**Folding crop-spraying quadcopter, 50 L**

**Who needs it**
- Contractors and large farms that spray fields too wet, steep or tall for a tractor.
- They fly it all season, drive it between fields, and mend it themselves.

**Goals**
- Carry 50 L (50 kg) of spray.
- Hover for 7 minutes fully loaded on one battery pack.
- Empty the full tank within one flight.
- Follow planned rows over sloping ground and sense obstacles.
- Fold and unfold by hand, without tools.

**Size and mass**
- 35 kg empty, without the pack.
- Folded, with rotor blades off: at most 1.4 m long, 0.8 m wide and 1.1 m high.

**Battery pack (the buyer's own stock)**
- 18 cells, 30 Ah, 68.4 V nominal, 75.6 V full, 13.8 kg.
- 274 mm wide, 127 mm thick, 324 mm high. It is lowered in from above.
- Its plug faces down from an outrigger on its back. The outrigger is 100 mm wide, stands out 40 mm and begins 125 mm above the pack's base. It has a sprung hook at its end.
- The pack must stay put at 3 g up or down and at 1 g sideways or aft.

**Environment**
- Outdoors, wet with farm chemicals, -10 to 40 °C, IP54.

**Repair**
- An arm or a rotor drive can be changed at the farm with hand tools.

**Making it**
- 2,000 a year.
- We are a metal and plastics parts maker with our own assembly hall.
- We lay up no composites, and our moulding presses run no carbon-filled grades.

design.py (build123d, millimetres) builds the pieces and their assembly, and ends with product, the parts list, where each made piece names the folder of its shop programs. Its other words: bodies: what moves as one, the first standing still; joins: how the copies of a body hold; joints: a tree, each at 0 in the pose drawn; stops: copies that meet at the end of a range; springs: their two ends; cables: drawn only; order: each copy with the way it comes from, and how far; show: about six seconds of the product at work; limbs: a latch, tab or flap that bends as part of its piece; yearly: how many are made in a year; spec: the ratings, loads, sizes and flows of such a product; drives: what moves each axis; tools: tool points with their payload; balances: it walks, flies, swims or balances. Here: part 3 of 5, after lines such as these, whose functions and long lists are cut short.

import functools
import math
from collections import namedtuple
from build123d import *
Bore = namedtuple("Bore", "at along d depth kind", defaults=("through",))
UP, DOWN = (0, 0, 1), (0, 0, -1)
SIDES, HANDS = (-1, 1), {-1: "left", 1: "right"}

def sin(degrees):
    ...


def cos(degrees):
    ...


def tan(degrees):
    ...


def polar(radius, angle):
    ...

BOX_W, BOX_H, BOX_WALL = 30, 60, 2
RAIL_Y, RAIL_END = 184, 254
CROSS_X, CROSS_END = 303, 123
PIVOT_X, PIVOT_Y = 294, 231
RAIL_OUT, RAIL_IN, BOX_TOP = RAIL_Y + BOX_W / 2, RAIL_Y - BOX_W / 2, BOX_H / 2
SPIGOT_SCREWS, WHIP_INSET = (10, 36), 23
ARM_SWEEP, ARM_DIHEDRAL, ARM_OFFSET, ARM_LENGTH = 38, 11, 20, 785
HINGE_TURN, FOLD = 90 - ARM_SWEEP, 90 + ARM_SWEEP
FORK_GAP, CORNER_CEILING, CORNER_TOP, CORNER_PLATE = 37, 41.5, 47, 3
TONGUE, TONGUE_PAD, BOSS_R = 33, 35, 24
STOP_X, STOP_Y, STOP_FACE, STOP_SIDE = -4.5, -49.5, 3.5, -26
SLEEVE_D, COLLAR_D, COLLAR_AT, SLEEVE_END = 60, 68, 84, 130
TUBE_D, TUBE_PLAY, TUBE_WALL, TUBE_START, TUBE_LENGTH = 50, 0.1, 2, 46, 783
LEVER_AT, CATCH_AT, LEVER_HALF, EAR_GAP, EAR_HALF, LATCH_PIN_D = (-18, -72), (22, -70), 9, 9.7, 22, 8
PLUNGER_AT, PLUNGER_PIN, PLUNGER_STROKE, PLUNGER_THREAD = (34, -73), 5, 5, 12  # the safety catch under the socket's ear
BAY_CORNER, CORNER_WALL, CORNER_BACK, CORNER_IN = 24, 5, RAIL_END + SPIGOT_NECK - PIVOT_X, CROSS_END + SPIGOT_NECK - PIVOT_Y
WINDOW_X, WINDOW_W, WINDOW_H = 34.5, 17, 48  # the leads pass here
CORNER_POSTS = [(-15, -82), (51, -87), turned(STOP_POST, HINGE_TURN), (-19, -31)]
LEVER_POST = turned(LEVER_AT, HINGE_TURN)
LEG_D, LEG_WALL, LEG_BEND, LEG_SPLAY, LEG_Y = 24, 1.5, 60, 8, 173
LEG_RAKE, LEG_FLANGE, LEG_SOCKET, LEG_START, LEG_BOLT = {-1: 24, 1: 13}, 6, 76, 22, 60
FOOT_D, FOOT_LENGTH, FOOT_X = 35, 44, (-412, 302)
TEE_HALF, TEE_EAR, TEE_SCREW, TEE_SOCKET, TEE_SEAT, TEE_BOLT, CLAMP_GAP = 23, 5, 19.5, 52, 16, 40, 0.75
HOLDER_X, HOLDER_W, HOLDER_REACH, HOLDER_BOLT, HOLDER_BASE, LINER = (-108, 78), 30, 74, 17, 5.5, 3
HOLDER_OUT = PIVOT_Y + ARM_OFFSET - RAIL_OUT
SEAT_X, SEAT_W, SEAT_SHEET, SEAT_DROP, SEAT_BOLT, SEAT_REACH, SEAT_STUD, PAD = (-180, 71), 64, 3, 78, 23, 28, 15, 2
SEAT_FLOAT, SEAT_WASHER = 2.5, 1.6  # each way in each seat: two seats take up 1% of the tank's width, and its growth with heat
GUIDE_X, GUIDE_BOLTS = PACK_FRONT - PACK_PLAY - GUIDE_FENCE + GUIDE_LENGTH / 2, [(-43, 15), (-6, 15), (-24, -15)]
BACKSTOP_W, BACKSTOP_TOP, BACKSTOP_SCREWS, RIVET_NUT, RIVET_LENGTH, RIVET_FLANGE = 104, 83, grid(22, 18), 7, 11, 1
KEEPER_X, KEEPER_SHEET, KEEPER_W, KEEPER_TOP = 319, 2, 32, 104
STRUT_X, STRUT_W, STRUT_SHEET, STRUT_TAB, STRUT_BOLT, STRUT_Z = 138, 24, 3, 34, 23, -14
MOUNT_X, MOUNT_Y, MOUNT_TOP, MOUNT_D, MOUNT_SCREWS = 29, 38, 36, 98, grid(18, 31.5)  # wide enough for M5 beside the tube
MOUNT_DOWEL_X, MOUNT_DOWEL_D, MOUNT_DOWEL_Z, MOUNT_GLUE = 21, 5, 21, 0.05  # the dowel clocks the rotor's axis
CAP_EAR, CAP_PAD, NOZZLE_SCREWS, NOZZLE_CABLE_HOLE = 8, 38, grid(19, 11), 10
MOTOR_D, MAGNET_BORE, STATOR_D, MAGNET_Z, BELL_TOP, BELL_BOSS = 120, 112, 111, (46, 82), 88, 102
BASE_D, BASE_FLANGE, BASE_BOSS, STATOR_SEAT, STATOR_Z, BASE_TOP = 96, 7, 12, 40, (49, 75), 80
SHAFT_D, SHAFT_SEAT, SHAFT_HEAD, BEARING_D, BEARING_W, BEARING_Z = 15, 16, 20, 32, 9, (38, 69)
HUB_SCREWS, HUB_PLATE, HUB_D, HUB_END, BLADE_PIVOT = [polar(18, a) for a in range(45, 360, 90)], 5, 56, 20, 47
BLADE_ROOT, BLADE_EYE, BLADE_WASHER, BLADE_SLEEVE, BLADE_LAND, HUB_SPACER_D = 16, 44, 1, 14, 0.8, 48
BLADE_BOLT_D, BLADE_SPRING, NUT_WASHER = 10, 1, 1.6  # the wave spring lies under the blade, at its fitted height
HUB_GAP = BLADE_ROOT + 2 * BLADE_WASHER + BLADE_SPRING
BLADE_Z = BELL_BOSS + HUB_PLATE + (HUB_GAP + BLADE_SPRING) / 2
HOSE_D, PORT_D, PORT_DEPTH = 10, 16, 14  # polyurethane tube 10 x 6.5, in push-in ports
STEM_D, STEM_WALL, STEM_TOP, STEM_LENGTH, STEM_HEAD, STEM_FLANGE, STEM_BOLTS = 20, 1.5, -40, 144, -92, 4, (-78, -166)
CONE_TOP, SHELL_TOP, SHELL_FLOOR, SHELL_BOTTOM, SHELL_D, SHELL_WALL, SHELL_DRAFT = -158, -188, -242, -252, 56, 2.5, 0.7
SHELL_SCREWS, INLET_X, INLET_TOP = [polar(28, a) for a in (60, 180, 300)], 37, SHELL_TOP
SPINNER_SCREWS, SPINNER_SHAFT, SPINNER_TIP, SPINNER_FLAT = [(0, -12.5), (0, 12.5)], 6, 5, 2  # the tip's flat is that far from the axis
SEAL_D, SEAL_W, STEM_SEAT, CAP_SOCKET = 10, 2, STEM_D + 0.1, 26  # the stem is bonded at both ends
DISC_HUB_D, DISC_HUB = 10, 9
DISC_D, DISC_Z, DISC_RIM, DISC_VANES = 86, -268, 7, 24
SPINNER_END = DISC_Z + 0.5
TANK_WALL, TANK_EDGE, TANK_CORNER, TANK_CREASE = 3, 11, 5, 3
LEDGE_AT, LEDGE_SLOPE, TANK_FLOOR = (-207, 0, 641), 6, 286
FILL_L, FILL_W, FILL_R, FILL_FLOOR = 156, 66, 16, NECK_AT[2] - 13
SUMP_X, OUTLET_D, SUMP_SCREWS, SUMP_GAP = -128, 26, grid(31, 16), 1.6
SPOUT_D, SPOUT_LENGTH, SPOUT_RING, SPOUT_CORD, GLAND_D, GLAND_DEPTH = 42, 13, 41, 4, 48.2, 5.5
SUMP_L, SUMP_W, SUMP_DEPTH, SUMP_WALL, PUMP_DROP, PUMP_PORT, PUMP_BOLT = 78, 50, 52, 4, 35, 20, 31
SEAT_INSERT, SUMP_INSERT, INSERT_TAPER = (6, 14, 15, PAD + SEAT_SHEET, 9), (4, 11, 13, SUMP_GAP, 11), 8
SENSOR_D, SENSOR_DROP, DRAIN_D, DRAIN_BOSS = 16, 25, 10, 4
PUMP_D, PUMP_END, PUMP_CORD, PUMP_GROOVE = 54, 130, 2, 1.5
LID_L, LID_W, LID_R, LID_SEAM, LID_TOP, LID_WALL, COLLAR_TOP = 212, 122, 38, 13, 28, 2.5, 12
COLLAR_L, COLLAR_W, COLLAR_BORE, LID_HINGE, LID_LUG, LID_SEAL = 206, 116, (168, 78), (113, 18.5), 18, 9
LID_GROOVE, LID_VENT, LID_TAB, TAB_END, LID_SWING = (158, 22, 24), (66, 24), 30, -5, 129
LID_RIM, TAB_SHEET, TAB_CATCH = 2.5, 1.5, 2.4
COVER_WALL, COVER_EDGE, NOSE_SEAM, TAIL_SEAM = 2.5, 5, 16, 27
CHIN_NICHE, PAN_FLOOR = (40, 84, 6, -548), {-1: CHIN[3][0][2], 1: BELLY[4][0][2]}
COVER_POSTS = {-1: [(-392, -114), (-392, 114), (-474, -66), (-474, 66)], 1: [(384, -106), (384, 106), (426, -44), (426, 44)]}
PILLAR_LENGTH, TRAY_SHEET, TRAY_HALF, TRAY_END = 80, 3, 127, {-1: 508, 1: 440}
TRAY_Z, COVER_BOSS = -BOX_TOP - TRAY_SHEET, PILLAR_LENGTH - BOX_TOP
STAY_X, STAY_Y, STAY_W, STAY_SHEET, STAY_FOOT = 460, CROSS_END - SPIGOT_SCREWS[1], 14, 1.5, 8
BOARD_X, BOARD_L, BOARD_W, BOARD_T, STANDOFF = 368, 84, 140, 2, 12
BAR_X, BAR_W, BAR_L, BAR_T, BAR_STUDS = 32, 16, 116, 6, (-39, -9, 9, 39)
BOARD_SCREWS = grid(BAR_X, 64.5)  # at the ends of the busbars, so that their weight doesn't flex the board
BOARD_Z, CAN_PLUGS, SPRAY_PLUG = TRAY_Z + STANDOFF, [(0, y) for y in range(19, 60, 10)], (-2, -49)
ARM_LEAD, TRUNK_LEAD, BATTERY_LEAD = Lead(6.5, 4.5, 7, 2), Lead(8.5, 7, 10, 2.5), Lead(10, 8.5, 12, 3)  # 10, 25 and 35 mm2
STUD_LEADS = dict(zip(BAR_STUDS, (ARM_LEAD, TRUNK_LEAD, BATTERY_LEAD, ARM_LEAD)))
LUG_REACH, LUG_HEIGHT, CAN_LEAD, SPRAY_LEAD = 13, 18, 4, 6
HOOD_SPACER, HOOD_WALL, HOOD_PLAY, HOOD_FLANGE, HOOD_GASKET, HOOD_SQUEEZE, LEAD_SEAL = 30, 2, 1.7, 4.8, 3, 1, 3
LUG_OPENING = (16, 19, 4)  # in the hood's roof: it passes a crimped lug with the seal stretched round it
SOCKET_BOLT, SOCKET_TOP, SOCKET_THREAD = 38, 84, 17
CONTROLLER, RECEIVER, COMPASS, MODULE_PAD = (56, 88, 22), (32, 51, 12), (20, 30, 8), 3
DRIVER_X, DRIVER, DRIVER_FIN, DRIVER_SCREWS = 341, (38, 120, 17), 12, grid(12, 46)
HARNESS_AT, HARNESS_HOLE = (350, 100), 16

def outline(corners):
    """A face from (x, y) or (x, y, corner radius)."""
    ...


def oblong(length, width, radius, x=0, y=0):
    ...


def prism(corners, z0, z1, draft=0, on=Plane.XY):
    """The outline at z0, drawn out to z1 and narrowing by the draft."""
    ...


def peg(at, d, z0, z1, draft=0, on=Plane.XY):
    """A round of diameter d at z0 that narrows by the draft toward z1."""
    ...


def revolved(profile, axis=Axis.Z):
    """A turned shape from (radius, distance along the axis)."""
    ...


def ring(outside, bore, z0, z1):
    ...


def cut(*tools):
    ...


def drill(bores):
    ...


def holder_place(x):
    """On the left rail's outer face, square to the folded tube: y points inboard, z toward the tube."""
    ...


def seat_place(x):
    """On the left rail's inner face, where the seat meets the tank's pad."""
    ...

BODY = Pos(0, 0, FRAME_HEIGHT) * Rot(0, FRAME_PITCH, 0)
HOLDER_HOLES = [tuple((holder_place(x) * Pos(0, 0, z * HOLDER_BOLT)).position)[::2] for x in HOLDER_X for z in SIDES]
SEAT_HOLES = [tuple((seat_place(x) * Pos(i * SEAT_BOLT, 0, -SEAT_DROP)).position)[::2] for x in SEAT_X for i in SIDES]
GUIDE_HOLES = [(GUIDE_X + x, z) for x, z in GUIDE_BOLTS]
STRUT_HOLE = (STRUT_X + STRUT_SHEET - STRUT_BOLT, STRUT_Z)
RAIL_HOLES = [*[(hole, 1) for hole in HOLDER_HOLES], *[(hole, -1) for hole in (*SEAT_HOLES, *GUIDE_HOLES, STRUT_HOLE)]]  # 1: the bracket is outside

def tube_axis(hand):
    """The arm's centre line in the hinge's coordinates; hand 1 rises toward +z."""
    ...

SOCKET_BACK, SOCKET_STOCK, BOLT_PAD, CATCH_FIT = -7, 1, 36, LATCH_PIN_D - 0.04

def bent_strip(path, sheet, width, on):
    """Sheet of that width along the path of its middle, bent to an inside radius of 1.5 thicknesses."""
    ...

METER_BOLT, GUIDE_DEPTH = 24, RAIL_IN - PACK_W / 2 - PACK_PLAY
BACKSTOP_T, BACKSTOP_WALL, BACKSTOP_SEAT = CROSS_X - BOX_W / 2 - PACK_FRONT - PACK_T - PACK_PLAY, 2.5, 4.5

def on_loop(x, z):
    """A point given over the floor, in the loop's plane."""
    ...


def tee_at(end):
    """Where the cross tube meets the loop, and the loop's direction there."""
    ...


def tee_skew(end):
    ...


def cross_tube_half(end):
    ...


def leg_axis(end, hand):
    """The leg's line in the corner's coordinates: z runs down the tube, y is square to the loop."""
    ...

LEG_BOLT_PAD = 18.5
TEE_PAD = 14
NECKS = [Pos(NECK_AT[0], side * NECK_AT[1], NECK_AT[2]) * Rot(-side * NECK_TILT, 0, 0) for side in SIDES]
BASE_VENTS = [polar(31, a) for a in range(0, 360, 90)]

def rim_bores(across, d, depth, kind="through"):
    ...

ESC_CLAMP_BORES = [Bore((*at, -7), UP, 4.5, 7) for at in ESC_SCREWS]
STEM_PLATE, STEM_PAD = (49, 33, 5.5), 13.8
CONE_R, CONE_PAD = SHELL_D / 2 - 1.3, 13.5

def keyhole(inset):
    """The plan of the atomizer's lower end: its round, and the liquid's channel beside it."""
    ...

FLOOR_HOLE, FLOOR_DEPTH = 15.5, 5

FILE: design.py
def make_atomizer_floor():
    """Closes the chamber; the liquid falls through the ring round the shaft into the disc's well."""
    with BuildPart() as floor:
        add(Solid.extrude(Pos(0, 0, SHELL_BOTTOM) * keyhole(0), (0, 0, -2)))
        add(peg((0, 0), 18.6, SHELL_BOTTOM - 2, SHELL_BOTTOM - FLOOR_DEPTH, 3))
        add(Solid.extrude(Pos(0, 0, SHELL_BOTTOM) * (keyhole(SHELL_WALL + 0.3) - keyhole(SHELL_WALL + 1.8)).face(), (0, 0, 1.5)))
        cut(peg((0, 0), FLOOR_HOLE, SHELL_BOTTOM + 1, SHELL_BOTTOM - FLOOR_DEPTH - 1, 3))
        cut(*[peg(at, 3.5, SHELL_BOTTOM - 3, SHELL_BOTTOM + 1, 1.5) for at in SPINNER_SCREWS])
    return floor.part


def spinner_tip(play, z0, z1):
    """The motor shaft's end, with its flat."""
    return peg((0, 0), SPINNER_TIP + 2 * play, z0, z1) - prism(oblong(4, 8, 0, SPINNER_FLAT + play + 2), z0 - 1, z1 + 1)


HUB_PLAY = 0.02


def make_disc_hub():
    """Knurled, and moulded into the disc. The screw clamps it against the shaft's shoulder, metal to metal, and the flat carries the torque."""
    with BuildPart() as hub:
        add(peg((0, 0), DISC_HUB_D, 0, DISC_HUB))
        cut(spinner_tip(HUB_PLAY, -1, DISC_HUB + 1))
    return hub.part


def make_spray_disc():
    r, rim, hub, top = DISC_D / 2, DISC_RIM, DISC_HUB_D / 2, DISC_HUB - 1.5
    with BuildPart() as disc:
        add(revolved([(hub, 0), (15, 0), (24, 3), (r - 0.2, rim - 2.5), (r, rim), (24, 5.3), (15, 2.3), (hub + 2.3, 2.3, 1), (hub + 2.1, top), (hub, top)]))
        with PolarLocations(0, DISC_VANES):
            add(prism(oblong(15, 1.2, 0, r - 9), 4.8, rim + 1.5, 2))
    return disc.part


def make_atomizer_motor():
    with BuildPart() as motor:
        add(revolved([(3.1, SHELL_FLOOR), (21, SHELL_FLOOR), (21, SHELL_FLOOR + 40, 2), (0, SHELL_FLOOR + 40), (0, SHELL_FLOOR + 36), (13, SHELL_FLOOR + 36),
                      (13, SHELL_FLOOR + 8), (3.1, SHELL_FLOOR + 8)]))
        cut(*[peg(at, 3, SHELL_FLOOR - 1, SHELL_FLOOR + 7) for at in SPINNER_SCREWS])
    return motor.part


def make_atomizer_rotor():
    with BuildPart() as rotor:
        add([spinner_tip(0, SPINNER_END, DISC_Z + DISC_HUB), peg((0, 0), SPINNER_SHAFT, DISC_Z + DISC_HUB, SHELL_FLOOR + 10),
             peg((0, 0), 25, SHELL_FLOOR + 8.1, SHELL_FLOOR + 35.9)])
        cut(peg((0, 0), 3, SPINNER_END - 1, SPINNER_END + 9))
    return rotor.part


def make_drip_valve():
    with BuildPart() as valve:
        add(revolved([(3, -8), (5, -8), (5, 0), (8, 0), (8, 18), (HOSE_D / 2 + 0.05, 18), (HOSE_D / 2 + 0.05, 18 - PORT_DEPTH), (3, 18 - PORT_DEPTH)]))
        with BuildSketch():
            RegularPolygon(9.2, 6, rotation=30)
            Circle(5, mode=Mode.SUBTRACT)
        extrude(amount=5)
    return valve.part


# Lids, about the middle of the neck's top; the hinge is at the rear

def lid_pin_bore(half):
    return Bore((LID_HINGE[0], -half, LID_HINGE[1]), (0, 1, 0), 4.2, 2 * half + 1)


COLLAR_LUG, COLLAR_LIP, TAB_FACE = LID_LUG + 5.5, 19.5, -LID_L / 2 - 0.4
COLLAR_LUGS = [i * y for i in SIDES for y in (COLLAR_LUG - 2.5, 10.4)]
COLLAR_PIN = Bore((LID_HINGE[0], -COLLAR_LUG, LID_HINGE[1]), (0, 1, 0), 3.9, 2 * COLLAR_LUG + 1)


def collar_groove():
    with BuildPart() as groove:
        add(prism(oblong(COLLAR_L - 6, COLLAR_W - 6, LID_R - 6), -1, COLLAR_TOP - 3, 2))
        cut(prism(oblong(COLLAR_BORE[0] + 6, COLLAR_BORE[1] + 6, 23), -2, COLLAR_TOP, -2))
    return groove.part


def make_lid_collar(machined=True):
    with BuildPart() as collar:
        add(prism(oblong(COLLAR_L, COLLAR_W, LID_R - 3), 0, COLLAR_TOP, 2))
        add([prism(oblong(19, 5, 1, LID_HINGE[0] - 3.5, y), 0, COLLAR_TOP - 1, 1) for y in COLLAR_LUGS])
        knuckle = prism(oblong(11, 30, 5.4, LID_HINGE[0], LID_HINGE[1] - 9.5), -30, 30, on=Plane.XZ)
        add([prism(oblong(11, 4.6, 1, LID_HINGE[0], y), COLLAR_TOP - 1, LID_HINGE[1] + 6, 1) & knuckle for y in COLLAR_LUGS])
        tip = TAB_FACE - TAB_CATCH  # the catch's ramp reaches right through the lid's tab
        add(prism([(2 - COLLAR_L / 2, 0), (tip, 0), (tip + 0.05, 1), (2 - COLLAR_L / 2, 11)], -7, 7, on=Plane.XZ))
        add(prism(oblong(LID_L - 17, LID_W - 17, LID_R - 8), COLLAR_TOP, COLLAR_LIP, 2) - prism(oblong(LID_L - 23, LID_W - 23, LID_R - 11), COLLAR_LIP + 1,
                                                                                                COLLAR_TOP - 1, 2))
        cut(collar_groove(), prism(oblong(*COLLAR_BORE, 20), COLLAR_TOP + 1, -1, 2))
        if machined:
            drill([COLLAR_PIN])
    return collar.part


# the heels behind the lid's pin land flat on the collar's rear wall
LID_PIN = Pos(LID_HINGE[0], 0, LID_HINGE[1])
LID_HEEL = Plane(LID_PIN * Rot(0, -LID_SWING, 0) * LID_PIN.inverse() * Location(Plane((COLLAR_L / 2, 0, 0), z_dir=(cos(2), 0, sin(2)))))
LID_BORES = [lid_pin_bore(LID_LUG), Bore((*LID_VENT, LID_TOP - 5), DOWN, 6, LID_WALL + 1)]


def lid_body(inset):
    with BuildPart() as lid:
        add(prism(oblong(LID_L - 2 * inset, LID_W - 2 * inset, LID_R - inset), LID_SEAM - bool(inset), LID_TOP - inset, 3))
        fillet(lid.faces().sort_by(Axis.Z)[-1].edges(), 5 - inset)
        length, width, y = LID_GROOVE
        cut(*[prism(oblong(length + 1.6 * inset, width + 1.6 * inset, 9 + 0.8 * inset, 0, i * y), LID_TOP + 1 - inset, LID_TOP - 5 - inset, 25) for i in SIDES])
    return lid.part


def tab_window(reach=1):
    return prism(oblong(16, 8.3, 1, 0, 3.85), -LID_L / 2 - 2.2 - reach, -LID_L / 2 + 0.2, on=Plane.YZ)


def seal_rib():
    """The foam is stretched round it."""
    length, width, radius = SEAL_INSIDE
    roof = LID_TOP - LID_WALL
    return (prism(oblong(length + 0.6, width + 0.6, radius + 0.3), roof + 0.5, roof - 7, 0.6)
            - prism(oblong(length - 2.4, width - 2.4, radius - 1.2), roof - 8, roof + 1, 0.6))


def make_lid(machined=True):
    """Polypropylene takes up no water, so the lid keeps its length and its catch."""
    x, back = -LID_L / 2, TAB_FACE - TAB_SHEET
    with BuildPart() as lid:
        add(lid_body(0))
        # a rim along both sides, and a grip over the tab
        rim = prism(oblong(LID_L + 2 * LID_RIM, LID_W + 2 * LID_RIM, LID_R + LID_RIM), LID_SEAM, LID_SEAM + LID_WALL, 3)
        add(rim - prism(oblong(2 * LID_L, 2 * COLLAR_LUG + 2, 0), LID_SEAM - 1, LID_TOP, -3))
        add(prism(oblong(2.2, 40, 0.8, x + 7.5), LID_TOP - 1, LID_TOP + 5, 2))
        # the springy tab at the front snaps over the collar's ramp
        tab = [(x + 2, LID_TOP - 8), (back + 0.2, LID_TOP - 8), (back - 0.15, TAB_END + 2), (x - 10, TAB_END + 2), (x - 10.05, TAB_END), (back - 0.2, TAB_END),
               (TAB_FACE - 0.05, TAB_END + 3), (TAB_FACE + 0.2, LID_SEAM), (x + 2, LID_SEAM)]
        add([prism(tab, 0, i * LID_TAB / 2, on=Plane.XZ) for i in SIDES])
        add([prism(oblong(25, 4.4, 1, LID_HINGE[0] + 3.5, i * y), LID_SEAM, LID_HINGE[1] + 5, 1).split(LID_HEEL, Keep.TOP)
             for i in SIDES for y in (LID_LUG - 2.2, 5)])
        cut(lid_body(LID_WALL), tab_window())
        add(seal_rib())
        if machined:
            drill(LID_BORES)
    return lid.part


SEAL_INSIDE = LID_L - 31, LID_W - 31, LID_R - 15
SEAL_OUTLINES = oblong(LID_L - 11, LID_W - 11, LID_R - 5), oblong(*SEAL_INSIDE)


def make_lid_seal():
    """Closed-cell foam; the collar's lip presses a third of the way into it."""
    with BuildPart() as seal:
        add(prism(SEAL_OUTLINES[0], 0, LID_SEAL))
        cut(prism(SEAL_OUTLINES[1], -1, LID_SEAL + 1))
    return seal.part


def make_fill_screen():
    with BuildPart() as screen:
        add(prism(oblong(COLLAR_BORE[0] - 2, COLLAR_BORE[1] - 2, 19), 0, 1.5))
        add(prism(oblong(FILL_L - 2, FILL_W - 2, FILL_R), 0, -40, 8))
        cut(prism(oblong(FILL_L - 4, FILL_W - 4, FILL_R - 1), 2, -39, 8))
    return screen.part


# Sump and pumps, about the middle of the tank's outlet

TANK_STUDS = [BODY * Pos(0, flip * 2 * (RAIL_IN + SEAT_STUD), 0) * seat_place(x) * Pos(0, -SEAT_STUD, PAD) for flip in (0, 1) for x in SEAT_X]
OUTLET_BORE = Bore((SUMP_X, 0, TANK_FLOOR - SPOUT_LENGTH), UP, OUTLET_D, TANK_WALL + 2)
TANK_INSERTS = [*[(SEAT_INSERT, place) for place in TANK_STUDS], *[(SUMP_INSERT, Pos(SUMP_X + x, y, TANK_FLOOR)) for x, y in SUMP_SCREWS]]
SUMP_BORE, SUMP_FLATS, SUMP_LEDGE, CUP_WALL = SPOUT_D + 1, 34, SPOUT_LENGTH + 0.5, 3
STRAINER_D, STRAINER_SHEET, STRAINER_HOLE, STRAINER_KEY = SUMP_BORE - 1, 1, 4, 4
STRAINER_HOLES = [(0, 0), *[polar(6.5, a) for a in range(0, 360, 60)], *[polar(13, a) for a in range(15, 360, 30)]]


def strainer_outline():
    """Two notches take the keys on the sump's ledges."""
    with BuildSketch() as face:
        Circle(STRAINER_D / 2)
        with Locations(*[(i * SUMP_BORE / 2, 0) for i in SIDES]):
            Rectangle(2 * STRAINER_KEY - 1.4, STRAINER_KEY + 0.6, mode=Mode.SUBTRACT)
    return face.sketch.face()


def make_strainer():
    """It lies on the sump's two ledges under the spout, and comes down with the sump."""
    with BuildPart() as strainer:
        extrude(strainer_outline(), amount=STRAINER_SHEET)
        cut(*[peg(at, STRAINER_HOLE, -1, STRAINER_SHEET + 1) for at in STRAINER_HOLES])
    return strainer.part


def sump_ports(side):
    """What the side core forms: the pump's port, the seat of its O-ring, and its two screw holes."""
    wall = Plane((0, side * SUMP_W / 2, -PUMP_DROP), x_dir=(1, 0, 0), z_dir=(0, side, 0))
    port = peg((0, 0), PUMP_PORT + 0.4, 1, -11, 0.5, wall) + peg((0, 0), PUMP_PORT + 2.7 * PUMP_CORD, 1, -PUMP_GROOVE, 1, wall)
    return [port, *[peg((i * PUMP_BOLT, 0), 4.7, 1, -6, 0.5, wall) for i in SIDES]]


def sump_room():
    """The O-ring's gland with its lead-in, the bore for the spout, the chamber between two flats, and the cored lead of the drain."""
    gland, r, floor = GLAND_D / 2, SUMP_BORE / 2, CUP_WALL - SUMP_DEPTH
    bore = revolved([(0, 1), (gland + 0.8, 1), (gland, -1), (gland, -GLAND_DEPTH), (r, -GLAND_DEPTH), (r - (SUMP_DEPTH - 10) * tan(0.7), floor), (0, floor)])
    flats = [prism(oblong(20, 60, 0, i * (SUMP_FLATS / 2 + 10)), -SUMP_LEDGE, -SUMP_DEPTH, -0.7) for i in SIDES]
    keys = [prism(oblong(2 * STRAINER_KEY - 2, STRAINER_KEY, 0, i * r), -SUMP_LEDGE - 0.2, STRAINER_SHEET - SUMP_LEDGE, 2) for i in SIDES]
    return bore - flats - keys + peg((0, 0), 7.6, floor, -SUMP_DEPTH - DRAIN_BOSS - 1, 1)

def sump_pockets():
    """Cored from below at both ends, round the cup and between the pumps' two faces."""
    step, foot = -SUMP_LEDGE - CUP_WALL, -SUMP_DEPTH - 2
    barrel = peg((0, 0), SUMP_BORE + 2 * CUP_WALL, 0, foot, 0.7)
    cup = [barrel & prism(oblong(60, 60, 0), 0, step), barrel & prism(oblong(SUMP_FLATS + 2 * CUP_WALL, 60, 0), step, foot, 0.7)]
    return [prism(oblong(40, SUMP_W - 2 * CUP_WALL + 0.6, 0, i * (PUMP_PORT / 2 + 22)), foot + 1, -SUMP_WALL, 0.7) - cup for i in SIDES]


DRAIN_BORE = Bore((0, 0, -SUMP_DEPTH - DRAIN_BOSS), UP, DRAIN_D, DRAIN_BOSS + SUMP_WALL + 2, "tapped")
# the sensor looks through the cup's end wall, over the pumps' inlets
SENSOR_AT = Plane((SUMP_FLATS / 2 + CUP_WALL - (SENSOR_DROP - SUMP_LEDGE - CUP_WALL) * tan(0.7), 0, -SENSOR_DROP), z_dir=(cos(0.7), 0, -sin(0.7)))


def make_sump(machined=True):
    with BuildPart() as sump:
        with BuildSketch(Plane.XZ):
            add(outline([(-SUMP_L / 2, 0), (SUMP_L / 2, 0), (SUMP_L / 2 - 1, -SUMP_DEPTH, 8), (1 - SUMP_L / 2, -SUMP_DEPTH, 8)]))
        extrude(amount=SUMP_W / 2, both=True)
        cut(*sump_pockets())
        add([peg((0, 0), GLAND_D + 2 * CUP_WALL, 0, -GLAND_DEPTH - CUP_WALL, 1), peg((0, 0), DRAIN_D + 7, -SUMP_DEPTH, -SUMP_DEPTH - DRAIN_BOSS, 2)])
        cut(sump_room(), *sump_ports(1), *sump_ports(-1), *[peg(at, 4.6, 1, -SUMP_WALL - 1, 0.5) for at in SUMP_SCREWS])
        if machined:
            drill([DRAIN_BORE])
    return sump.part


PUMP_LENGTH, PUMP_OUTLET = PUMP_END - SUMP_W / 2, (44, 16, 21)


def hose_port(mouth, outward):
    return peg((0, 0), HOSE_D + 0.1, -PORT_DEPTH, 1, on=Plane(mouth, z_dir=outward))


def make_pump():
    """The volute and the sealed motor; z runs out along the shaft from the flange."""
    r = PUMP_D / 2
    with BuildPart() as pump:
        add(revolved([(8, -5), (PUMP_PORT / 2, -5), (PUMP_PORT / 2, 0), (15, 0), (15, 10), (r, 10), (r, 32), (r - 2, 34), (r - 2, PUMP_LENGTH - 16),
                      (r, PUMP_LENGTH - 14),
                      (r, PUMP_LENGTH, 5), (0, PUMP_LENGTH), (0, PUMP_LENGTH - 10), (14, PUMP_LENGTH - 10), (14, 40), (3.1, 40), (3.1, 28), (23, 28),
                      (23, 13), (8, 13)]))
        add(prism(oblong(2 * PUMP_BOLT + 12, 34, 8), 0, 6) - peg((0, 0), 16, -1, 7))
        add(peg(PUMP_OUTLET[1:], PORT_D, 0, PUMP_OUTLET[0], on=Plane.YZ) - peg((0, 0), 46, 13, 28))
        cut(hose_port(PUMP_OUTLET, (1, 0, 0)), peg(PUMP_OUTLET[1:], 8, 0, PUMP_OUTLET[0], on=Plane.YZ), *[peg((i * PUMP_BOLT, 0), 4.5, -1, 7) for i in SIDES])
    return pump.part


def make_impeller():
    with BuildPart() as impeller:
        add([peg((0, 0), 42, 24.5, 27), peg((0, 0), 6, 18, 42), peg((0, 0), 27, 40.1, PUMP_LENGTH - 10.1)])
        with Locations((0, 0, 20)):
            with PolarLocations(14, 6):
                Box(13, 2, 10, rotation=(0, 0, 35))
    return impeller.part


METER_X, METER_Z = 1.5, -53
METER_INLETS, METER_OUTLETS = [(METER_X, i * 20, -86) for i in SIDES], [(METER_X, i * 58, METER_Z) for i in SIDES]


def make_flowmeter():
    """Two channels, one for each atomizer."""
    with BuildPart() as meter:
        add([prism(oblong(6, 2 * METER_BOLT + 14, 0, 3), -36, 10), prism(oblong(PORT_D - 1, 84, 3, METER_X), -36, -70)])
        add([peg((METER_X, METER_Z), PORT_D, -58, 58, on=Plane.XZ), *[peg((x, y), PORT_D, -70, z) for x, y, z in METER_INLETS]])
        cut(*[hose_port(at, DOWN) for at in METER_INLETS], *[hose_port(at, (0, at[1], 0)) for at in METER_OUTLETS])
        cut(*[peg((i * METER_BOLT, 0), 4, -1, 7, on=Plane.YZ) for i in SIDES])
    return meter.part


def make_hose_elbow():
    with BuildPart() as elbow:
        Sphere(PORT_D / 2 + 1)
        add([peg((0, 0), PORT_D, 0, 24), peg((0, 0), PORT_D, 0, 24, on=Plane.YZ)])
        cut(hose_port((0, 0, 24), UP), hose_port((24, 0, 0), (1, 0, 0)))
    return elbow.part


# Trays and electrics

def tray_outline(end):
    front = CROSS_X - BOX_W / 2
    return [(front, -TRAY_HALF, 3), (410 if end > 0 else 444, -TRAY_HALF, 6), (TRAY_END[end], -46, 6),
            (TRAY_END[end], 46, 6), (410 if end > 0 else 444, TRAY_HALF, 6), (front, TRAY_HALF, 3)]


def tray_holes(end):
    return [*[((CROSS_X, i * (CROSS_END - inset)), 6.6) for i in SIDES for inset in SPIGOT_SCREWS],
            *[((CROSS_X, i * SOCKET_BOLT), 5.5) for i in SIDES if end > 0],
            *[((abs(x), y), 5.5) for x, y in COVER_POSTS[end]], *[((BOARD_X + x, y), 7.1) for x, y in BOARD_SCREWS],
            *[((HARNESS_AT[0], i * HARNESS_AT[1]), HARNESS_HOLE) for i in SIDES if end > 0],
            *[((DRIVER_X + x, y), 4.5) for x, y in DRIVER_SCREWS if end > 0], *[((STAY_X, i * STAY_Y), 5.5) for i in SIDES if end < 0]]


def make_tray(end):
    with BuildPart() as tray:
        add(prism(tray_outline(end), 0, TRAY_SHEET))
        cut(*[peg(at, d, -1, TRAY_SHEET + 1) for at, d in tray_holes(end)])
    return tray.part


STAY_PATH = [(x, z + STAY_SHEET / 2) for x, z in [(CROSS_X - STAY_FOOT, BOX_TOP), (CROSS_X + BOX_W / 2 + 1, BOX_TOP), (STAY_X - STAY_FOOT, -BOX_TOP),
                                                  (STAY_X + STAY_FOOT, -BOX_TOP)]]
STAY_BORES = [Bore((CROSS_X, 0, BOX_TOP), UP, 6.6, STAY_SHEET + 1), Bore((STAY_X, 0, -BOX_TOP), UP, 5.5, STAY_SHEET + 1)]


def make_tray_stay():
    with BuildPart() as stay:
        add(bent_strip(STAY_PATH, STAY_SHEET, STAY_W, Plane.XZ))
        drill(STAY_BORES)
    return stay.part


def make_pillar(flats, length, thread, stud, socket):
    """A hexagon spacer with a stud on top and a tapped hole below."""
    with BuildPart() as pillar:
        add(Pos(0, 0, length) * Rot(180, 0, 0) * make_hexagon(flats, length, shank=(thread, stud)))
        cut(peg((0, 0), thread, -1, socket))
    return pillar.part


BOARD_R, BOARD_HOLE, STUD_HOLE = 4, 4.3, 7
BOARD_HOLES = [*[(at, BOARD_HOLE) for at in BOARD_SCREWS], *[((i * BAR_X, y), STUD_HOLE) for i in SIDES for y in BAR_STUDS]]


def make_power_board():
    with BuildPart() as board:
        add(prism(oblong(BOARD_L, BOARD_W, BOARD_R), 0, BOARD_T))
        cut(*[peg(at, d, -1, BOARD_T + 1) for at, d in BOARD_HOLES])
    return board.part


BAR_BORES = [Bore((0, y, BAR_T), DOWN, 6, BAR_T + 1, "tapped") for y in BAR_STUDS]


def make_busbar():
    with BuildPart() as bar:
        add(prism(oblong(BAR_W, BAR_L, 0), 0, BAR_T))
        drill(BAR_BORES)
    return bar.part


def make_cable_lug(lead):
    with BuildPart() as lug:
        add([prism(oblong(LUG_REACH + 7, 14.5, 3, LUG_REACH / 2 - 3.5), 0, lead.palm), peg((LUG_REACH, 0), lead.barrel, 0, LUG_HEIGHT)])
        cut(peg((0, 0), 6.4, -1, lead.palm + 1), peg((LUG_REACH, 0), lead.bore, lead.palm + 1, LUG_HEIGHT + 1))
    return lug.part


def barrel_y(stud):
    return stud + math.copysign(LUG_REACH, stud)


# The hood shuts a board in against its tray, in the board's coordinates
HOOD_FOOT, HOOD_ROOF = TRAY_SHEET - STANDOFF + HOOD_GASKET - HOOD_SQUEEZE, BOARD_T + HOOD_SPACER
HOOD_TOP = HOOD_ROOF + HOOD_WALL


def hood_outline(grow):
    return oblong(BOARD_L + 2 * (HOOD_PLAY + grow), BOARD_W + 2 * (HOOD_PLAY + grow), BOARD_R + HOOD_PLAY + grow)


def hood_leads(end):
    """Place and diameter of the leads that leave the front (-1) or rear board. The front board lies turned round, and has no battery or spray lead."""
    power = [((i * BAR_X, end * barrel_y(y)), lead.d) for i in SIDES for y, lead in STUD_LEADS.items() if end > 0 or lead != BATTERY_LEAD]
    return [*power, *[(at, CAN_LEAD) for k, at in enumerate(CAN_PLUGS) if end > 0 or k != 3], *[(SPRAY_PLUG, SPRAY_LEAD)] * (end > 0)]


def hood_room():
    return prism(hood_outline(0), HOOD_FOOT, HOOD_ROOF, 1)


def make_board_hood():
    with BuildPart() as hood:
        add([prism(hood_outline(HOOD_WALL), HOOD_FOOT, HOOD_TOP, 1), prism(hood_outline(HOOD_FLANGE), HOOD_FOOT, HOOD_FOOT + HOOD_WALL, 1)])
        fillet(hood.faces().sort_by(Axis.Z)[-1].edges(), 1.5)
        thin_leads = [(at, d) for at, d in hood_leads(1) if d < ARM_LEAD.d]
        cut(hood_room(), *[peg(at, d + 1.5, HOOD_ROOF - 1, HOOD_TOP + 1, -2) for at, d in [*thin_leads, *[(at, 3) for at in BOARD_SCREWS]]])
        cut(*[prism(oblong(*LUG_OPENING, i * BAR_X, y + math.copysign(LUG_OPENING[1] / 2, y)), HOOD_ROOF - 1, HOOD_TOP + 1, -2)
              for i in SIDES for y in BAR_STUDS])
    return hood.part


def make_hood_gasket():
    """Closed-cell foam, squeezed by a third when the roof meets its spacers."""
    with BuildPart() as gasket:
        add(prism(hood_outline(HOOD_FLANGE), 0, HOOD_GASKET))
        cut(prism(hood_outline(0), -1, HOOD_GASKET + 1))
    return gasket.part


def lead_seal_holes(end):
    return [*[(at, d - 0.4) for at, d in hood_leads(end)], *[(at, 8.2) for at in BOARD_SCREWS]]


LEAD_SEAL_OUTLINE = hood_outline(-1)


def make_lead_seal(end):
    """Bonded under the roof. It closes round each lead, and the front one has no holes over the spare plugs."""
    with BuildPart() as seal:
        add(prism(LEAD_SEAL_OUTLINE, 0, LEAD_SEAL))
        cut(*[peg(at, d, -1, LEAD_SEAL + 1) for at, d in lead_seal_holes(end)])
    return seal.part


def make_battery_socket():
    foot = BOX_TOP + KEEPER_SHEET
    with BuildPart() as socket:
        add(prism(oblong(BOX_W - 4, 100, 4), foot, SOCKET_TOP))
        cut(make_socket_blades(), *[peg((0, i * SOCKET_BOLT), 5, foot - 1, foot + SOCKET_THREAD) for i in SIDES])
    return socket.part


def make_socket_blades():
    """The blades' carrier floats in the socket; two pins lead it into the pack's plug, so that the blades bear no side load."""
    with BuildPart() as blades:
        add(prism(oblong(20, 94, 0), SOCKET_TOP - 6, SOCKET_TOP - 4))
        add([Pos(0, i * 43.5, SOCKET_TOP - 4) * revolved([(0, 0), (3, 0), (3, 24), (1, 29), (0, 29)]) for i in SIDES])
        with Locations((0, 0, SOCKET_TOP + 7)):
            with GridLocations(0, 6.5, 1, 12):
                Box(18, 2.5, 22)
    return blades.part


DRIVER_SOCKETS = [(x, -DRIVER[2] / 2) for x in (-13.5, -4.5, 4.5, 13.5)]


def make_spray_driver():
    """It hangs under the tray, with its fins in the open air and four keyed sockets in each end."""
    length, width, height = DRIVER
    with BuildPart() as driver:
        add(prism(oblong(length, width, 1), 0, -height))
        with Locations((0, 0, -height - DRIVER_FIN / 2)):
            with GridLocations(0, 6, 1, 20):
                Box(length, 1.5, DRIVER_FIN)
        cut(*[prism(oblong(7, 9, 0, *at), i * (width / 2 - 5), i * (width / 2 + 1), on=Plane.XZ) for at in DRIVER_SOCKETS for i in SIDES])
        cut(*[peg(at, 4, 1, -9) for at in DRIVER_SCREWS])
    return driver.part


def module_sockets(size):
    return [(size[0] / 2 - 7, y) for y in range(10 - size[1] // 2, size[1] // 2 - 7, 11)]


def make_module(size):
    """A sealed electronic unit with a row of keyed sockets in its top."""
    length, width, height = size
    with BuildPart() as module:
        add(prism(oblong(length, width, 4), 0, height))
        cut(*[prism(oblong(6, 8, 0, *xy), height - 5, height + 1) for xy in module_sockets(size)])
    return module.part


def module_pad(size):
    return oblong(size[0] - 6, size[1] - 6, 3)


def make_module_pad(size):
    with BuildPart() as pad:
        add(prism(module_pad(size), 0, MODULE_PAD))
    return pad.part


def make_gnss_antenna():
    with BuildPart() as antenna:
        add([peg((0, 0), 21, 0, -40), peg((0, 0), 8, -40, -48)])
    return antenna.part


def make_whip_antenna():
    with BuildPart() as whip:
        add(revolved([(0, 8), (3, 8), (3, 0), (6.5, 0), (6.5, -28), (5, -34), (3.5, -175, 3), (0, -175)]))
    return whip.part


def make_plug(d, length, head, height):
    """A push-in lamp, vent or sensor: a head on z = 0 and a shank under it."""
    with BuildPart() as plug:
        add([peg((0, 0), head, 0, height, 20), peg((0, 0), d, 0, -length)])
    return plug.part


# Standard parts

CAP_HEADS = {3: (5.5, 3, 2.5), 4: (7, 4, 3), 5: (8.5, 5, 4), 6: (10, 6, 5), 8: (13, 8, 6)}
BUTTON_HEADS = {3: (5.7, 1.65, 2), 4: (7.6, 2.2, 2.5), 5: (9.5, 2.75, 3), 6: (10.5, 3.3, 4), 8: (14, 4.4, 5)}
LOCKNUTS = {3: (5.5, 2.4, 4), 4: (7, 3.2, 5), 5: (8, 4.7, 6.2), 6: (10, 5.2, 7), 8: (13, 6.8, 9.2), 10: (16, 8.4, 11.4)}


def make_screw(d, length, button=False):
    head, height, key = (BUTTON_HEADS if button else CAP_HEADS)[d]
    crown = [(head / 2, 0.15 * height), (0.38 * head, 0.62 * height), (0.62 * key, height)] if button else [(head / 2, 0.9 * height), (0.45 * head, height)]
    with BuildPart() as screw:
        add(revolved([(0, -length), (0.4 * d, -length), (d / 2, 0.1 * d - length), (d / 2, 0), (head / 2, 0), *crown, (0, height)]))
        with BuildSketch(Plane.XY.offset(height)):
            RegularPolygon(key / 2, 6, major_radius=False)
        extrude(amount=-0.55 * height, mode=Mode.SUBTRACT)
    return screw.part


def make_tapping_screw(d, length):
    with BuildPart() as screw:
        add(revolved([(0, -length), (0.1 * d, -length), (d / 2, 0.8 * d - length), (d / 2, 0), (0.95 * d, 0), (0.95 * d, 0.48 * d), (0.64 * d, 0.83 * d),
                      (0, 0.83 * d)]))
    return screw.part


def make_hexagon(flats, height, bore=0, shank=None):
    """A thin nut, or with a shank's diameter and length a hexagon bolt."""
    with BuildPart() as part:
        with BuildSketch():
            RegularPolygon(flats / 2, 6, major_radius=False)
            if bore:
                Circle(bore / 2, mode=Mode.SUBTRACT)
        extrude(amount=height)
        if shank:
            add(peg((0, 0), shank[0], 0, -shank[1]))
    return part.part


def make_plunger():
    with BuildPart() as plunger:
        add(make_hexagon(10, 4, shank=(8, PLUNGER_THREAD)))
        cut(peg((0, 0), PLUNGER_PIN + 0.1, -PLUNGER_THREAD - 1, 5))
    return plunger.part


def make_plunger_pin():
    r, tip = PLUNGER_PIN / 2, -PLUNGER_THREAD - PLUNGER_STROKE
    with BuildPart() as pin:
        add(revolved([(0, tip), (r, tip, 1), (r, 4), (5, 4), (5, 10), (8, 13), (8, 17, 2), (0, 17)]))
    return pin.part


def make_locknut(d):
    flats, body, height = LOCKNUTS[d]
    with BuildPart() as nut:
        with BuildSketch():
            RegularPolygon(flats / 2, 6, major_radius=False)
        extrude(amount=body)
        add(peg((0, 0), 0.94 * flats, body, height, 20))
        cut(peg((0, 0), d, -1, height + 1))
    return nut.part


def make_ring(outside, bore, z0, z1):
    """Washers, inserts, standoffs, lip seals and the rings of bearings."""
    with BuildPart() as part:
        add(ring(outside, bore, z0, z1))
    return part.part


def make_flanged(outside, bore, length, flange, thickness):
    """Bushes, clinch nuts and rivet nuts: a flange on z = 0 and a shank under it."""
    with BuildPart() as part:
        add([ring(flange, bore, 0, thickness), ring(outside, bore, -length, 0)])
    return part.part


def make_grommet(hole, bore, sheet):
    with BuildPart() as grommet:
        r = hole / 2
        add(revolved([(bore / 2, -1.5), (r - 0.3, -1.5), (r + 0.8, 0), (r, 0), (r, sheet), (r + 1.5, sheet), (r + 1.5, sheet + 1.5), (bore / 2, sheet + 1.5)]))
    return grommet.part


def make_dowel(d, length):
    with BuildPart() as dowel:
        add(revolved([(0, 0), (0.4 * d, 0), (d / 2, 0.1 * d), (d / 2, length - 0.1 * d), (0.4 * d, length), (0, length)]))
    return dowel.part


def make_o_ring(bore, cord):
    with BuildPart() as seal:
        Torus((bore + cord) / 2, cord / 2)
    return seal.part


# Where every copy stands

Arm = namedtuple("Arm", "name end side up corner hinge axis tube tip rotor")
OVER = Rot(180, 0, 0)


def arm_frames(name, end, side, phase):
    """up is 1 where the corner's z points to the sky, -1 where the corner lies on its back."""
    corner = BODY * Location(Plane((end * PIVOT_X, side * PIVOT_Y, 0), x_dir=(end, 0, 0), z_dir=(0, 0, end * side)))
    hinge = corner * Rot(0, 0, HINGE_TURN)
    axis = hinge * tube_axis(side)
    tube = axis if end * side > 0 else axis * OVER
    tip = tube * Pos(ARM_LENGTH, 0, 0)
    return Arm(name, end, side, end * side, corner, hinge, axis, tube, tip, tip * Rot(0, 0, phase))


ARMS = [arm_frames("front left", -1, -1, 89.5), arm_frames("rear left", 1, -1, 90), arm_frames("rear right", 1, 1, 88.5), arm_frames("front right", -1, 1, 90)]
REAR_ARMS = ARMS[1:3]
ENDS = {end: BODY * Rot(0, 0, 90 - 90 * end) for end in SIDES}
LOOPS = {side: BODY * Pos(0, side * LEG_Y, -CORNER_TOP) * Rot(90 + side * LEG_SPLAY, 0, 0) for side in SIDES}
SUMP = Pos(SUMP_X, 0, TANK_FLOOR - SUMP_GAP)
PUMPS = [SUMP * Location(Plane((0, side * SUMP_W / 2, -PUMP_DROP), x_dir=(1, 0, 0), z_dir=(0, side, 0))) for side in SIDES]
BOARDS = [ENDS[end] * Pos(BOARD_X, 0, BOARD_Z) for end in SIDES]
METER = BODY * Pos(STRUT_X + STRUT_SHEET, 0, STRUT_Z)
ELBOW_AT = (128, 196, -104)
# The two GNSS antennas give the heading; the compass that backs them up lies in the tip of the nose, away from the power leads
MODULES = {"Flight controller": (CONTROLLER, ENDS[-1] * Pos(452, 0, MODULE_PAD - BOX_TOP) * Rot(0, 0, 180)),
           **{name: (RECEIVER, ENDS[-1] * Pos(443, i * 63, MODULE_PAD - BOX_TOP) * Rot(0, 0, 90)) for name, i in (("Receiver", 1), ("RTK receiver", -1))},
           "Compass": (COMPASS, BODY * Pos(CHIN_NICHE[3] + 6, 0, COVER_WALL))}
PADS = {"Flight controller": "Flight controller pad-1", "Receiver": "Receiver pad-1", "RTK receiver": "Receiver pad-2"}
BACKSTOP = BODY * Location(Plane((CROSS_X - BOX_W / 2, 0, 0), x_dir=(0, -1, 0), z_dir=(-1, 0, 0)))
SPRAY_DRIVER = BODY * Pos(DRIVER_X, 0, TRAY_Z)


def at(frame, point, way=UP):
    """A place in that frame whose z points the given way."""
    return frame * Location(Plane(point, z_dir=way))


def head_of(frame, hole):
    return at(frame, hole.at, -Vector(hole.along))


def in_corner(arm, xy, height, way=1):
    return at(arm.corner, (*xy, arm.up * height), (0, 0, arm.up * way))


def on_rail(side, hole, y, way):
    return at(BODY, (hole[0], side * y, hole[1]), (0, side * way, 0))


def tee_place(end, side):
    point, along = tee_at(end)
    loop, inward = Plane(LOOPS[side]), Vector(0, -side, 0)
    leg = (loop.x_dir * along.X + loop.y_dir * along.Y) * math.copysign(1, along.Y)
    return Location(Plane(loop.from_local_coords(point), x_dir=leg - inward * leg.dot(inward), z_dir=inward))


def right_twin(place):
    """The same piece on the right rail."""
    plane = Plane(place)
    flip = lambda v: Vector(v.X, -v.Y, v.Z)
    return Location(Plane(flip(plane.origin), x_dir=-flip(plane.x_dir), z_dir=flip(plane.z_dir)))


def pair(places):
    return [*places, *map(right_twin, places)]


TEES = [(end, tee_place(end, side)) for end in SIDES for side in SIDES]
TEE_EARS = [place * Rot(0, -tee_skew(end), 0) for end, place in TEES]
HOLDERS, SEATS = pair([BODY * holder_place(x) for x in HOLDER_X]), pair([BODY * seat_place(x) for x in SEAT_X])
LEGS = [arm.corner * Location(leg_axis(arm.end, -arm.up)) for arm in ARMS]
BLADES = [arm.rotor * Rot(0, 0, turn) * Pos(BLADE_PIVOT, 0, BLADE_Z) for arm in ARMS for turn in (0, 180)]
HUB_TOP = BELL_BOSS + 2 * HUB_PLATE + HUB_GAP
BARS = {(end, pole): BODY * Pos(end * (BOARD_X + pole * BAR_X), 0, BOARD_Z + BOARD_T) for end in SIDES for pole in SIDES}
# the front bars have no feed from the battery
LUGS = [(lead, bar * Pos(0, y, BAR_T) * Rot(0, 0, math.copysign(90, y))) for (end, pole), bar in BARS.items() for y, lead in STUD_LEADS.items()
        if end > 0 or lead != BATTERY_LEAD]
LUG_NAMES = {"Cable lug": ARM_LEAD, "Trunk lug": TRUNK_LEAD, "Battery lug": BATTERY_LEAD}
STAYS = [ENDS[-1] * Pos(0, i * STAY_Y, 0) for i in SIDES]
COVER_SCREWS = [BODY * Pos(x, y, 0) for end in SIDES for x, y in COVER_POSTS[end]]

AT = {
    **{f"Side rail {HANDS[side]}": [BODY * Pos(0, side * RAIL_Y, 0)] for side in SIDES},
    "Cross member": [BODY * Pos(end * CROSS_X, 0, 0) * Rot(0, 0, 90) for end in SIDES],
    "Corner half A": [arm.corner for arm in ARMS],
    "Corner half B": [arm.corner for arm in ARMS],
    "Rail screw, thread lock": [at(BODY, (arm.end * (RAIL_END - x), arm.side * RAIL_Y, j * BOX_TOP), (0, 0, j)) for j in (1, -1) for arm in ARMS
                                for x in SPIGOT_SCREWS]
                  + [at(BODY, (arm.end * CROSS_X, arm.side * (CROSS_END - y), BOX_TOP)) for arm in ARMS for y in SPIGOT_SCREWS
                     if arm.end > 0 or CROSS_END - y != STAY_Y],
    "Tray screw, thread lock": [at(BODY, (arm.end * CROSS_X, arm.side * (CROSS_END - y), TRAY_Z), DOWN) for arm in ARMS for y in SPIGOT_SCREWS],
    "Corner bolt": [in_corner(arm, xy, CORNER_TOP) for arm in ARMS for xy in CORNER_POSTS],
    "Corner nut": [in_corner(arm, xy, -CORNER_TOP - LEG_FLANGE, -1) for arm in ARMS for xy in CORNER_POSTS],
    "Latch lever": [arm.hinge * Pos(*LEVER_AT, 0) for arm in ARMS],
    "Lever pin": [in_corner(arm, LEVER_POST, CORNER_TOP) for arm in ARMS],
    "Lever nut": [in_corner(arm, LEVER_POST, -CORNER_TOP - LEG_FLANGE, -1) for arm in ARMS],
    "Lever spring": [arm.hinge * Pos(*LEVER_AT, 0) for arm in ARMS],
    "Lever washer": [at(arm.hinge, (*LEVER_AT, j * (LEVER_HALF + 0.1)), (0, 0, j)) for arm in ARMS for j in SIDES],
    **{name: [at(arm.hinge, (*PLUNGER_AT, -arm.up * EAR_HALF), (0, 0, -arm.up)) for arm in ARMS] for name in ("Latch plunger", "Latch plunger pin")},
    "Window grommet": [arm.corner * Pos(WINDOW_X, CORNER_IN + 0.3, 0) * Rot(-90, 0, 0) for arm in ARMS],
    "Stop screw": [at(arm.hinge, (STOP_X + 4, STOP_Y, 0), (-1, 0, 0)) for arm in ARMS],
    "Stop nut": [at(arm.hinge, (STOP_FACE, STOP_Y, 0), (-1, 0, 0)) for arm in ARMS],
    "Hinge pin": [in_corner(arm, (0, 0), CORNER_TOP) for arm in ARMS],
    "Hinge nut": [in_corner(arm, (0, 0), -CORNER_TOP, -1) for arm in ARMS],
    "Hinge drum": [arm.hinge for arm in ARMS],
    "Arm holder": HOLDERS,
    "Holder liner": [place * Pos(0, -HOLDER_OUT, HOLDER_REACH) for place in HOLDERS],
    "Rail sleeve": [on_rail(side, hole, RAIL_Y - bracket * (BOX_W / 2 - BOX_WALL), bracket) for side in SIDES for hole, bracket in RAIL_HOLES],
    "Holder bolt": [on_rail(side, hole, RAIL_IN, -1) for side in SIDES for hole in HOLDER_HOLES],
    "Holder nut": [on_rail(side, hole, RAIL_OUT + HOLDER_BASE, 1) for side in SIDES for hole in HOLDER_HOLES],
    **{f"Battery guide {HANDS[side]}": [BODY * Location(Plane((GUIDE_X, side * RAIL_IN, 0), x_dir=(1, 0, 0), z_dir=(0, -side, 0)))] for side in SIDES},
    "Battery backstop": [BACKSTOP],
    "Rivet nut": [BACKSTOP * Pos(*xy, 0) for xy in BACKSTOP_SCREWS],
    "Backstop screw, thread lock": [BACKSTOP * Pos(*xy, BACKSTOP_SEAT) for xy in BACKSTOP_SCREWS],
    "Battery keeper": [BODY * Pos(CROSS_X, 0, BOX_TOP)],
    "Guide screw": [on_rail(side, hole, RAIL_OUT, 1) for side in SIDES for hole in GUIDE_HOLES],
    "Bay strut": [BODY * Pos(STRUT_X + STRUT_SHEET, 0, STRUT_Z) * Rot(0, 0, 180)],
    "Clinch nut": [on_rail(side, hole, RAIL_IN - SEAT_SHEET, -1) for holes in (SEAT_HOLES, [STRUT_HOLE]) for side in SIDES for hole in holes],
    "Seat screw": [on_rail(side, hole, RAIL_OUT, 1) for holes in (SEAT_HOLES, [STRUT_HOLE]) for side in SIDES for hole in holes],

    "Landing loop": list(LOOPS.values()),
    **{f"Leg socket {arm.name}": [arm.corner] for arm in ARMS},
    "Leg bolt": [at(leg, (0, LEG_BOLT_PAD, LEG_BOLT), (0, 1, 0)) for leg in LEGS],
    "Leg nut": [at(leg, (0, -LEG_BOLT_PAD, LEG_BOLT), (0, -1, 0)) for leg in LEGS],
    "Foot": [at(LOOPS[side], on_loop(x, FOOT_D / 2), on_loop(x + 1, FOOT_D / 2) - on_loop(x, FOOT_D / 2)) for side in SIDES for x in FOOT_X],
    "Front tee": [place for end, place in TEES if end < 0],
    "Rear tee": [place for end, place in TEES if end > 0],
    "Tee cap": [ears * OVER for ears in TEE_EARS],
    "Tee screw": [at(ears, (0, i * (TEE_SCREW + 1), -TEE_EAR), DOWN) for ears in TEE_EARS for i in SIDES],
    "Tee nut": [at(ears, (0, i * (TEE_SCREW + 1), TEE_EAR)) for ears in TEE_EARS for i in SIDES],
    "Front cross tube": [TEES[0][1] * Pos(0, 0, TEE_SEAT + cross_tube_half(-1))],
    "Rear cross tube": [TEES[2][1] * Pos(0, 0, TEE_SEAT + cross_tube_half(1))],
    "Cross tube bolt": [at(place, (0, TEE_PAD, TEE_BOLT), (0, 1, 0)) for end, place in TEES],
    "Cross tube nut": [at(place, (0, -TEE_PAD, TEE_BOLT), (0, -1, 0)) for end, place in TEES],

    "Arm socket left": [arm.hinge for arm in ARMS[:2]],
    "Arm socket right": [arm.hinge for arm in ARMS[2:]],
    "Hinge bush": [at(arm.hinge, (0, 0, j * TONGUE_PAD), (0, 0, j)) for arm in ARMS for j in SIDES],
    "Catch pin": [arm.hinge * Pos(*CATCH_AT, -20) for arm in ARMS],
    "Arm tube": [arm.tube for arm in ARMS],
    "Bolt guard": [arm.tube * Pos(COLLAR_AT, 0, 0) for arm in ARMS],
    "Tube bolt": [at(arm.tube, (COLLAR_AT, 0, BOLT_PAD)) for arm in ARMS],
    "Tube nut": [at(arm.tube, (COLLAR_AT, 0, -BOLT_PAD), DOWN) for arm in ARMS],
    **{name: [arm.tip for arm in ARMS] for name in ("Motor mount", "Mount cap", "Motor base", "Motor stator", "ESC base", "ESC cover", "ESC clamp",
                                                    "ESC board", "ESC potting", "Slot grommet", "Lamp ring", "Lamp lens", "Lamp board")},
    "Mount dowel": [arm.tip * Pos(MOUNT_DOWEL_X, 0, MOUNT_DOWEL_Z) for arm in ARMS],
    "Motor grommet": [arm.tip * Pos(*BASE_VENTS[2], MOUNT_TOP + BASE_FLANGE) for arm in ARMS],
    "Mount screw": [at(arm.tip, (*xy, -CAP_EAR), DOWN) for arm in ARMS for xy in MOUNT_SCREWS],
    "ESC screw": [head_of(arm.tip, hole) for arm in ARMS for hole in ESC_CLAMP_BORES],
    "Bearing outer ring": [arm.tip * Pos(0, 0, z) for arm in ARMS for z in BEARING_Z],
    "Bearing inner ring": [arm.tip * Pos(0, 0, z) for arm in ARMS for z in BEARING_Z],
    **{name: [arm.tip * Pos(0, 0, BEARING_Z[0] + BEARING_W) for arm in ARMS] for name in ("Bearing spacer", "Shaft spacer")},
    **{name: [arm.rotor for arm in ARMS] for name in ("Motor bell", "Motor magnet ring", "Motor shaft")},
    "Rim screw, thread lock": [head_of(arm.rotor, hole) for arm in ARMS for hole in rim_bores(MOTOR_D, 3, 0)],
    "Shaft washer": [at(arm.rotor, (0, 0, BEARING_Z[0]), DOWN) for arm in ARMS],
    "Shaft screw, thread lock": [at(arm.rotor, (0, 0, BEARING_Z[0] - 1.6), DOWN) for arm in ARMS],
    "Hub plate": [arm.rotor * Pos(0, 0, z) for arm in ARMS for z in (BELL_BOSS, HUB_TOP - HUB_PLATE)],
    "Hub spacer": [arm.rotor * Pos(0, 0, BELL_BOSS + HUB_PLATE) for arm in ARMS],
    "Hub screw, thread lock": [arm.rotor * Pos(*xy, HUB_TOP) for arm in ARMS for xy in HUB_SCREWS],
    # diagonal rotors turn alike, so that the four torques cancel
    "Blade CCW": BLADES[0:2] + BLADES[4:6],
    "Blade CW": BLADES[2:4] + BLADES[6:8],
    "Blade spar CCW": BLADES[0:2] + BLADES[4:6],
    "Blade spar CW": BLADES[2:4] + BLADES[6:8],
    **{name: [blade * Pos(0, 0, BELL_BOSS + HUB_PLATE - BLADE_Z) for blade in BLADES] for name in ("Blade sleeve", "Blade wave spring")},
    "Blade washer": [at(blade, (0, 0, j * BLADE_ROOT / 2), (0, 0, j)) for blade in BLADES for j in SIDES],
    "Blade bolt": [blade * Pos(0, 0, HUB_TOP - BLADE_Z) for blade in BLADES],
    "Blade nut washer": [at(blade, (0, 0, BELL_BOSS - BLADE_Z), DOWN) for blade in BLADES],
    "Blade nut": [at(blade, (0, 0, BELL_BOSS - BLADE_Z - NUT_WASHER), DOWN) for blade in BLADES],

    **{name: [arm.tip for arm in REAR_ARMS] for name in ("Stem head", "Stem", "Atomizer cap", "Atomizer shell", "Atomizer floor", "Atomizer motor",
                                                         "Atomizer motor rotor")},
    **{name: [arm.tip * Pos(0, 0, DISC_Z) for arm in REAR_ARMS] for name in ("Spray disc", "Disc hub")},
    "Stem grommet": [at(arm.tip, (0, 0, -TUBE_D / 2 - 3.5), DOWN) for arm in REAR_ARMS],
    "Stem screw": [at(arm.tip, (*xy, -CAP_PAD - STEM_FLANGE), DOWN) for arm in REAR_ARMS for xy in NOZZLE_SCREWS],
    "Stem bolt": [at(arm.tip, (0, y, z), (0, 1, 0)) for arm in REAR_ARMS for y, z in zip((STEM_PAD, CONE_PAD), STEM_BOLTS)],
    "Stem nut": [at(arm.tip, (0, -y, z), (0, -1, 0)) for arm in REAR_ARMS for y, z in zip((STEM_PAD, CONE_PAD), STEM_BOLTS)],
    "Atomizer cap screw": [arm.tip * Pos(*xy, SHELL_TOP + 4) for arm in REAR_ARMS for xy in SHELL_SCREWS],
    "Atomizer motor screw": [at(arm.tip, (*xy, SHELL_BOTTOM - 2), DOWN) for arm in REAR_ARMS for xy in SPINNER_SCREWS],
    "Shaft seal": [arm.tip * Pos(0, 0, SHELL_FLOOR - SEAL_W) for arm in REAR_ARMS],
    "Disc washer": [at(arm.tip, (0, 0, DISC_Z), DOWN) for arm in REAR_ARMS],
    "Disc screw, thread lock": [at(arm.tip, (0, 0, DISC_Z - 0.5), DOWN) for arm in REAR_ARMS],
    "Anti-drip valve": [arm.tip * Pos(INLET_X, 0, INLET_TOP) for arm in REAR_ARMS],

    "Tank": [Pos()],
    "Tank seat": SEATS,
    "Tank pad": [seat * Pos(0, -SEAT_STUD, 0) for seat in SEATS],
    "Seat insert": [seat * Pos(0, -SEAT_STUD, PAD) for seat in SEATS],
    "Sump insert": [SUMP * Pos(*xy, SUMP_GAP) for xy in SUMP_SCREWS],
    "Seat washer": [at(seat, (0, -SEAT_STUD, -SEAT_SHEET), DOWN) for seat in SEATS],
    "Tank screw, thread lock": [at(seat, (0, -SEAT_STUD, -SEAT_SHEET - SEAT_WASHER), DOWN) for seat in SEATS],
    **{name: NECKS for name in ("Lid collar", "Lid", "Fill screen")},
    "Lid seal": [neck * Pos(0, 0, LID_TOP - LID_WALL - LID_SEAL) for neck in NECKS],
    "Lid pin": [at(neck, (LID_HINGE[0], -22.5, LID_HINGE[1]), (0, 1, 0)) for neck in NECKS],
    "Lid vent": [neck * Pos(*LID_VENT, LID_TOP - 5) for neck in NECKS],
    "Strainer": [SUMP * Pos(0, 0, -SUMP_LEDGE)],
    "Sump seal": [SUMP * Pos(0, 0, SPOUT_CORD / 2 - GLAND_DEPTH)],
    "Sump": [SUMP],
    "Drain plug": [head_of(SUMP, DRAIN_BORE)],
    "Sump washer": [at(SUMP, (*xy, -SUMP_WALL), DOWN) for xy in SUMP_SCREWS],
    "Sump screw": [at(SUMP, (*xy, -SUMP_WALL - 0.8), DOWN) for xy in SUMP_SCREWS],
    "Pump seal": [pump * Pos(0, 0, -PUMP_GROOVE / 2) for pump in PUMPS],
    "Level sensor": [SUMP * Location(SENSOR_AT)],
    "Pump": PUMPS,
    "Pump impeller": PUMPS,
    "Pump screw": [pump * Pos(i * PUMP_BOLT, 0, 6) for pump in PUMPS for i in SIDES],
    "Pump nut": [at(pump, (i * PUMP_BOLT, 0, -3.5), DOWN) for pump in PUMPS for i in SIDES],
    "Flowmeter": [METER],
    "Flowmeter screw": [at(METER, (-STRUT_SHEET, i * METER_BOLT, 0), (-1, 0, 0)) for i in SIDES],
    "Hose elbow": [BODY * Location(Plane((ELBOW_AT[0], side * ELBOW_AT[1], ELBOW_AT[2]), x_dir=(cos(30), 0, sin(30)), z_dir=(0, -side, 0))) for side in SIDES],

    "Front tray": [ENDS[-1] * Pos(0, 0, TRAY_Z)],
    "Rear tray": [ENDS[1] * Pos(0, 0, TRAY_Z)],
    "Tray stay": STAYS,
    "Stay screw, thread lock": [stay * Pos(CROSS_X, 0, BOX_TOP + STAY_SHEET) for stay in STAYS],
    "Stay bolt": [stay * Pos(STAY_X, 0, STAY_SHEET - BOX_TOP) for stay in STAYS],
    "Stay nut": [at(stay, (STAY_X, 0, TRAY_Z), DOWN) for stay in STAYS],
    "Board standoff": [board * Pos(*xy, -STANDOFF) for board in BOARDS for xy in BOARD_SCREWS],
    **{name: BOARDS for name in ("Power board", "Board hood")},
    "Hood gasket": [board * Pos(0, 0, TRAY_SHEET - STANDOFF) for board in BOARDS],
    **{f"{name} lead seal": [board * Pos(0, 0, HOOD_ROOF - LEAD_SEAL)] for name, board in zip(("Front", "Rear"), BOARDS)},
    "Hood spacer": [at(board, (*xy, HOOD_ROOF), DOWN) for board in BOARDS for xy in BOARD_SCREWS],
    "Board screw": [board * Pos(*xy, HOOD_TOP) for board in BOARDS for xy in BOARD_SCREWS],
    "Busbar": list(BARS.values()),
    **{name: [lug for lead, lug in LUGS if lead == size] for name, size in LUG_NAMES.items()},
    "Lug spring washer": [lug * Pos(0, 0, lead.palm) for lead, lug in LUGS],
    "Lug screw": [lug * Pos(0, 0, lead.palm + 0.5) for lead, lug in LUGS],
    "Spray driver": [SPRAY_DRIVER],
    "Driver screw, thread lock": [SPRAY_DRIVER * Pos(*xy, TRAY_SHEET) for xy in DRIVER_SCREWS],
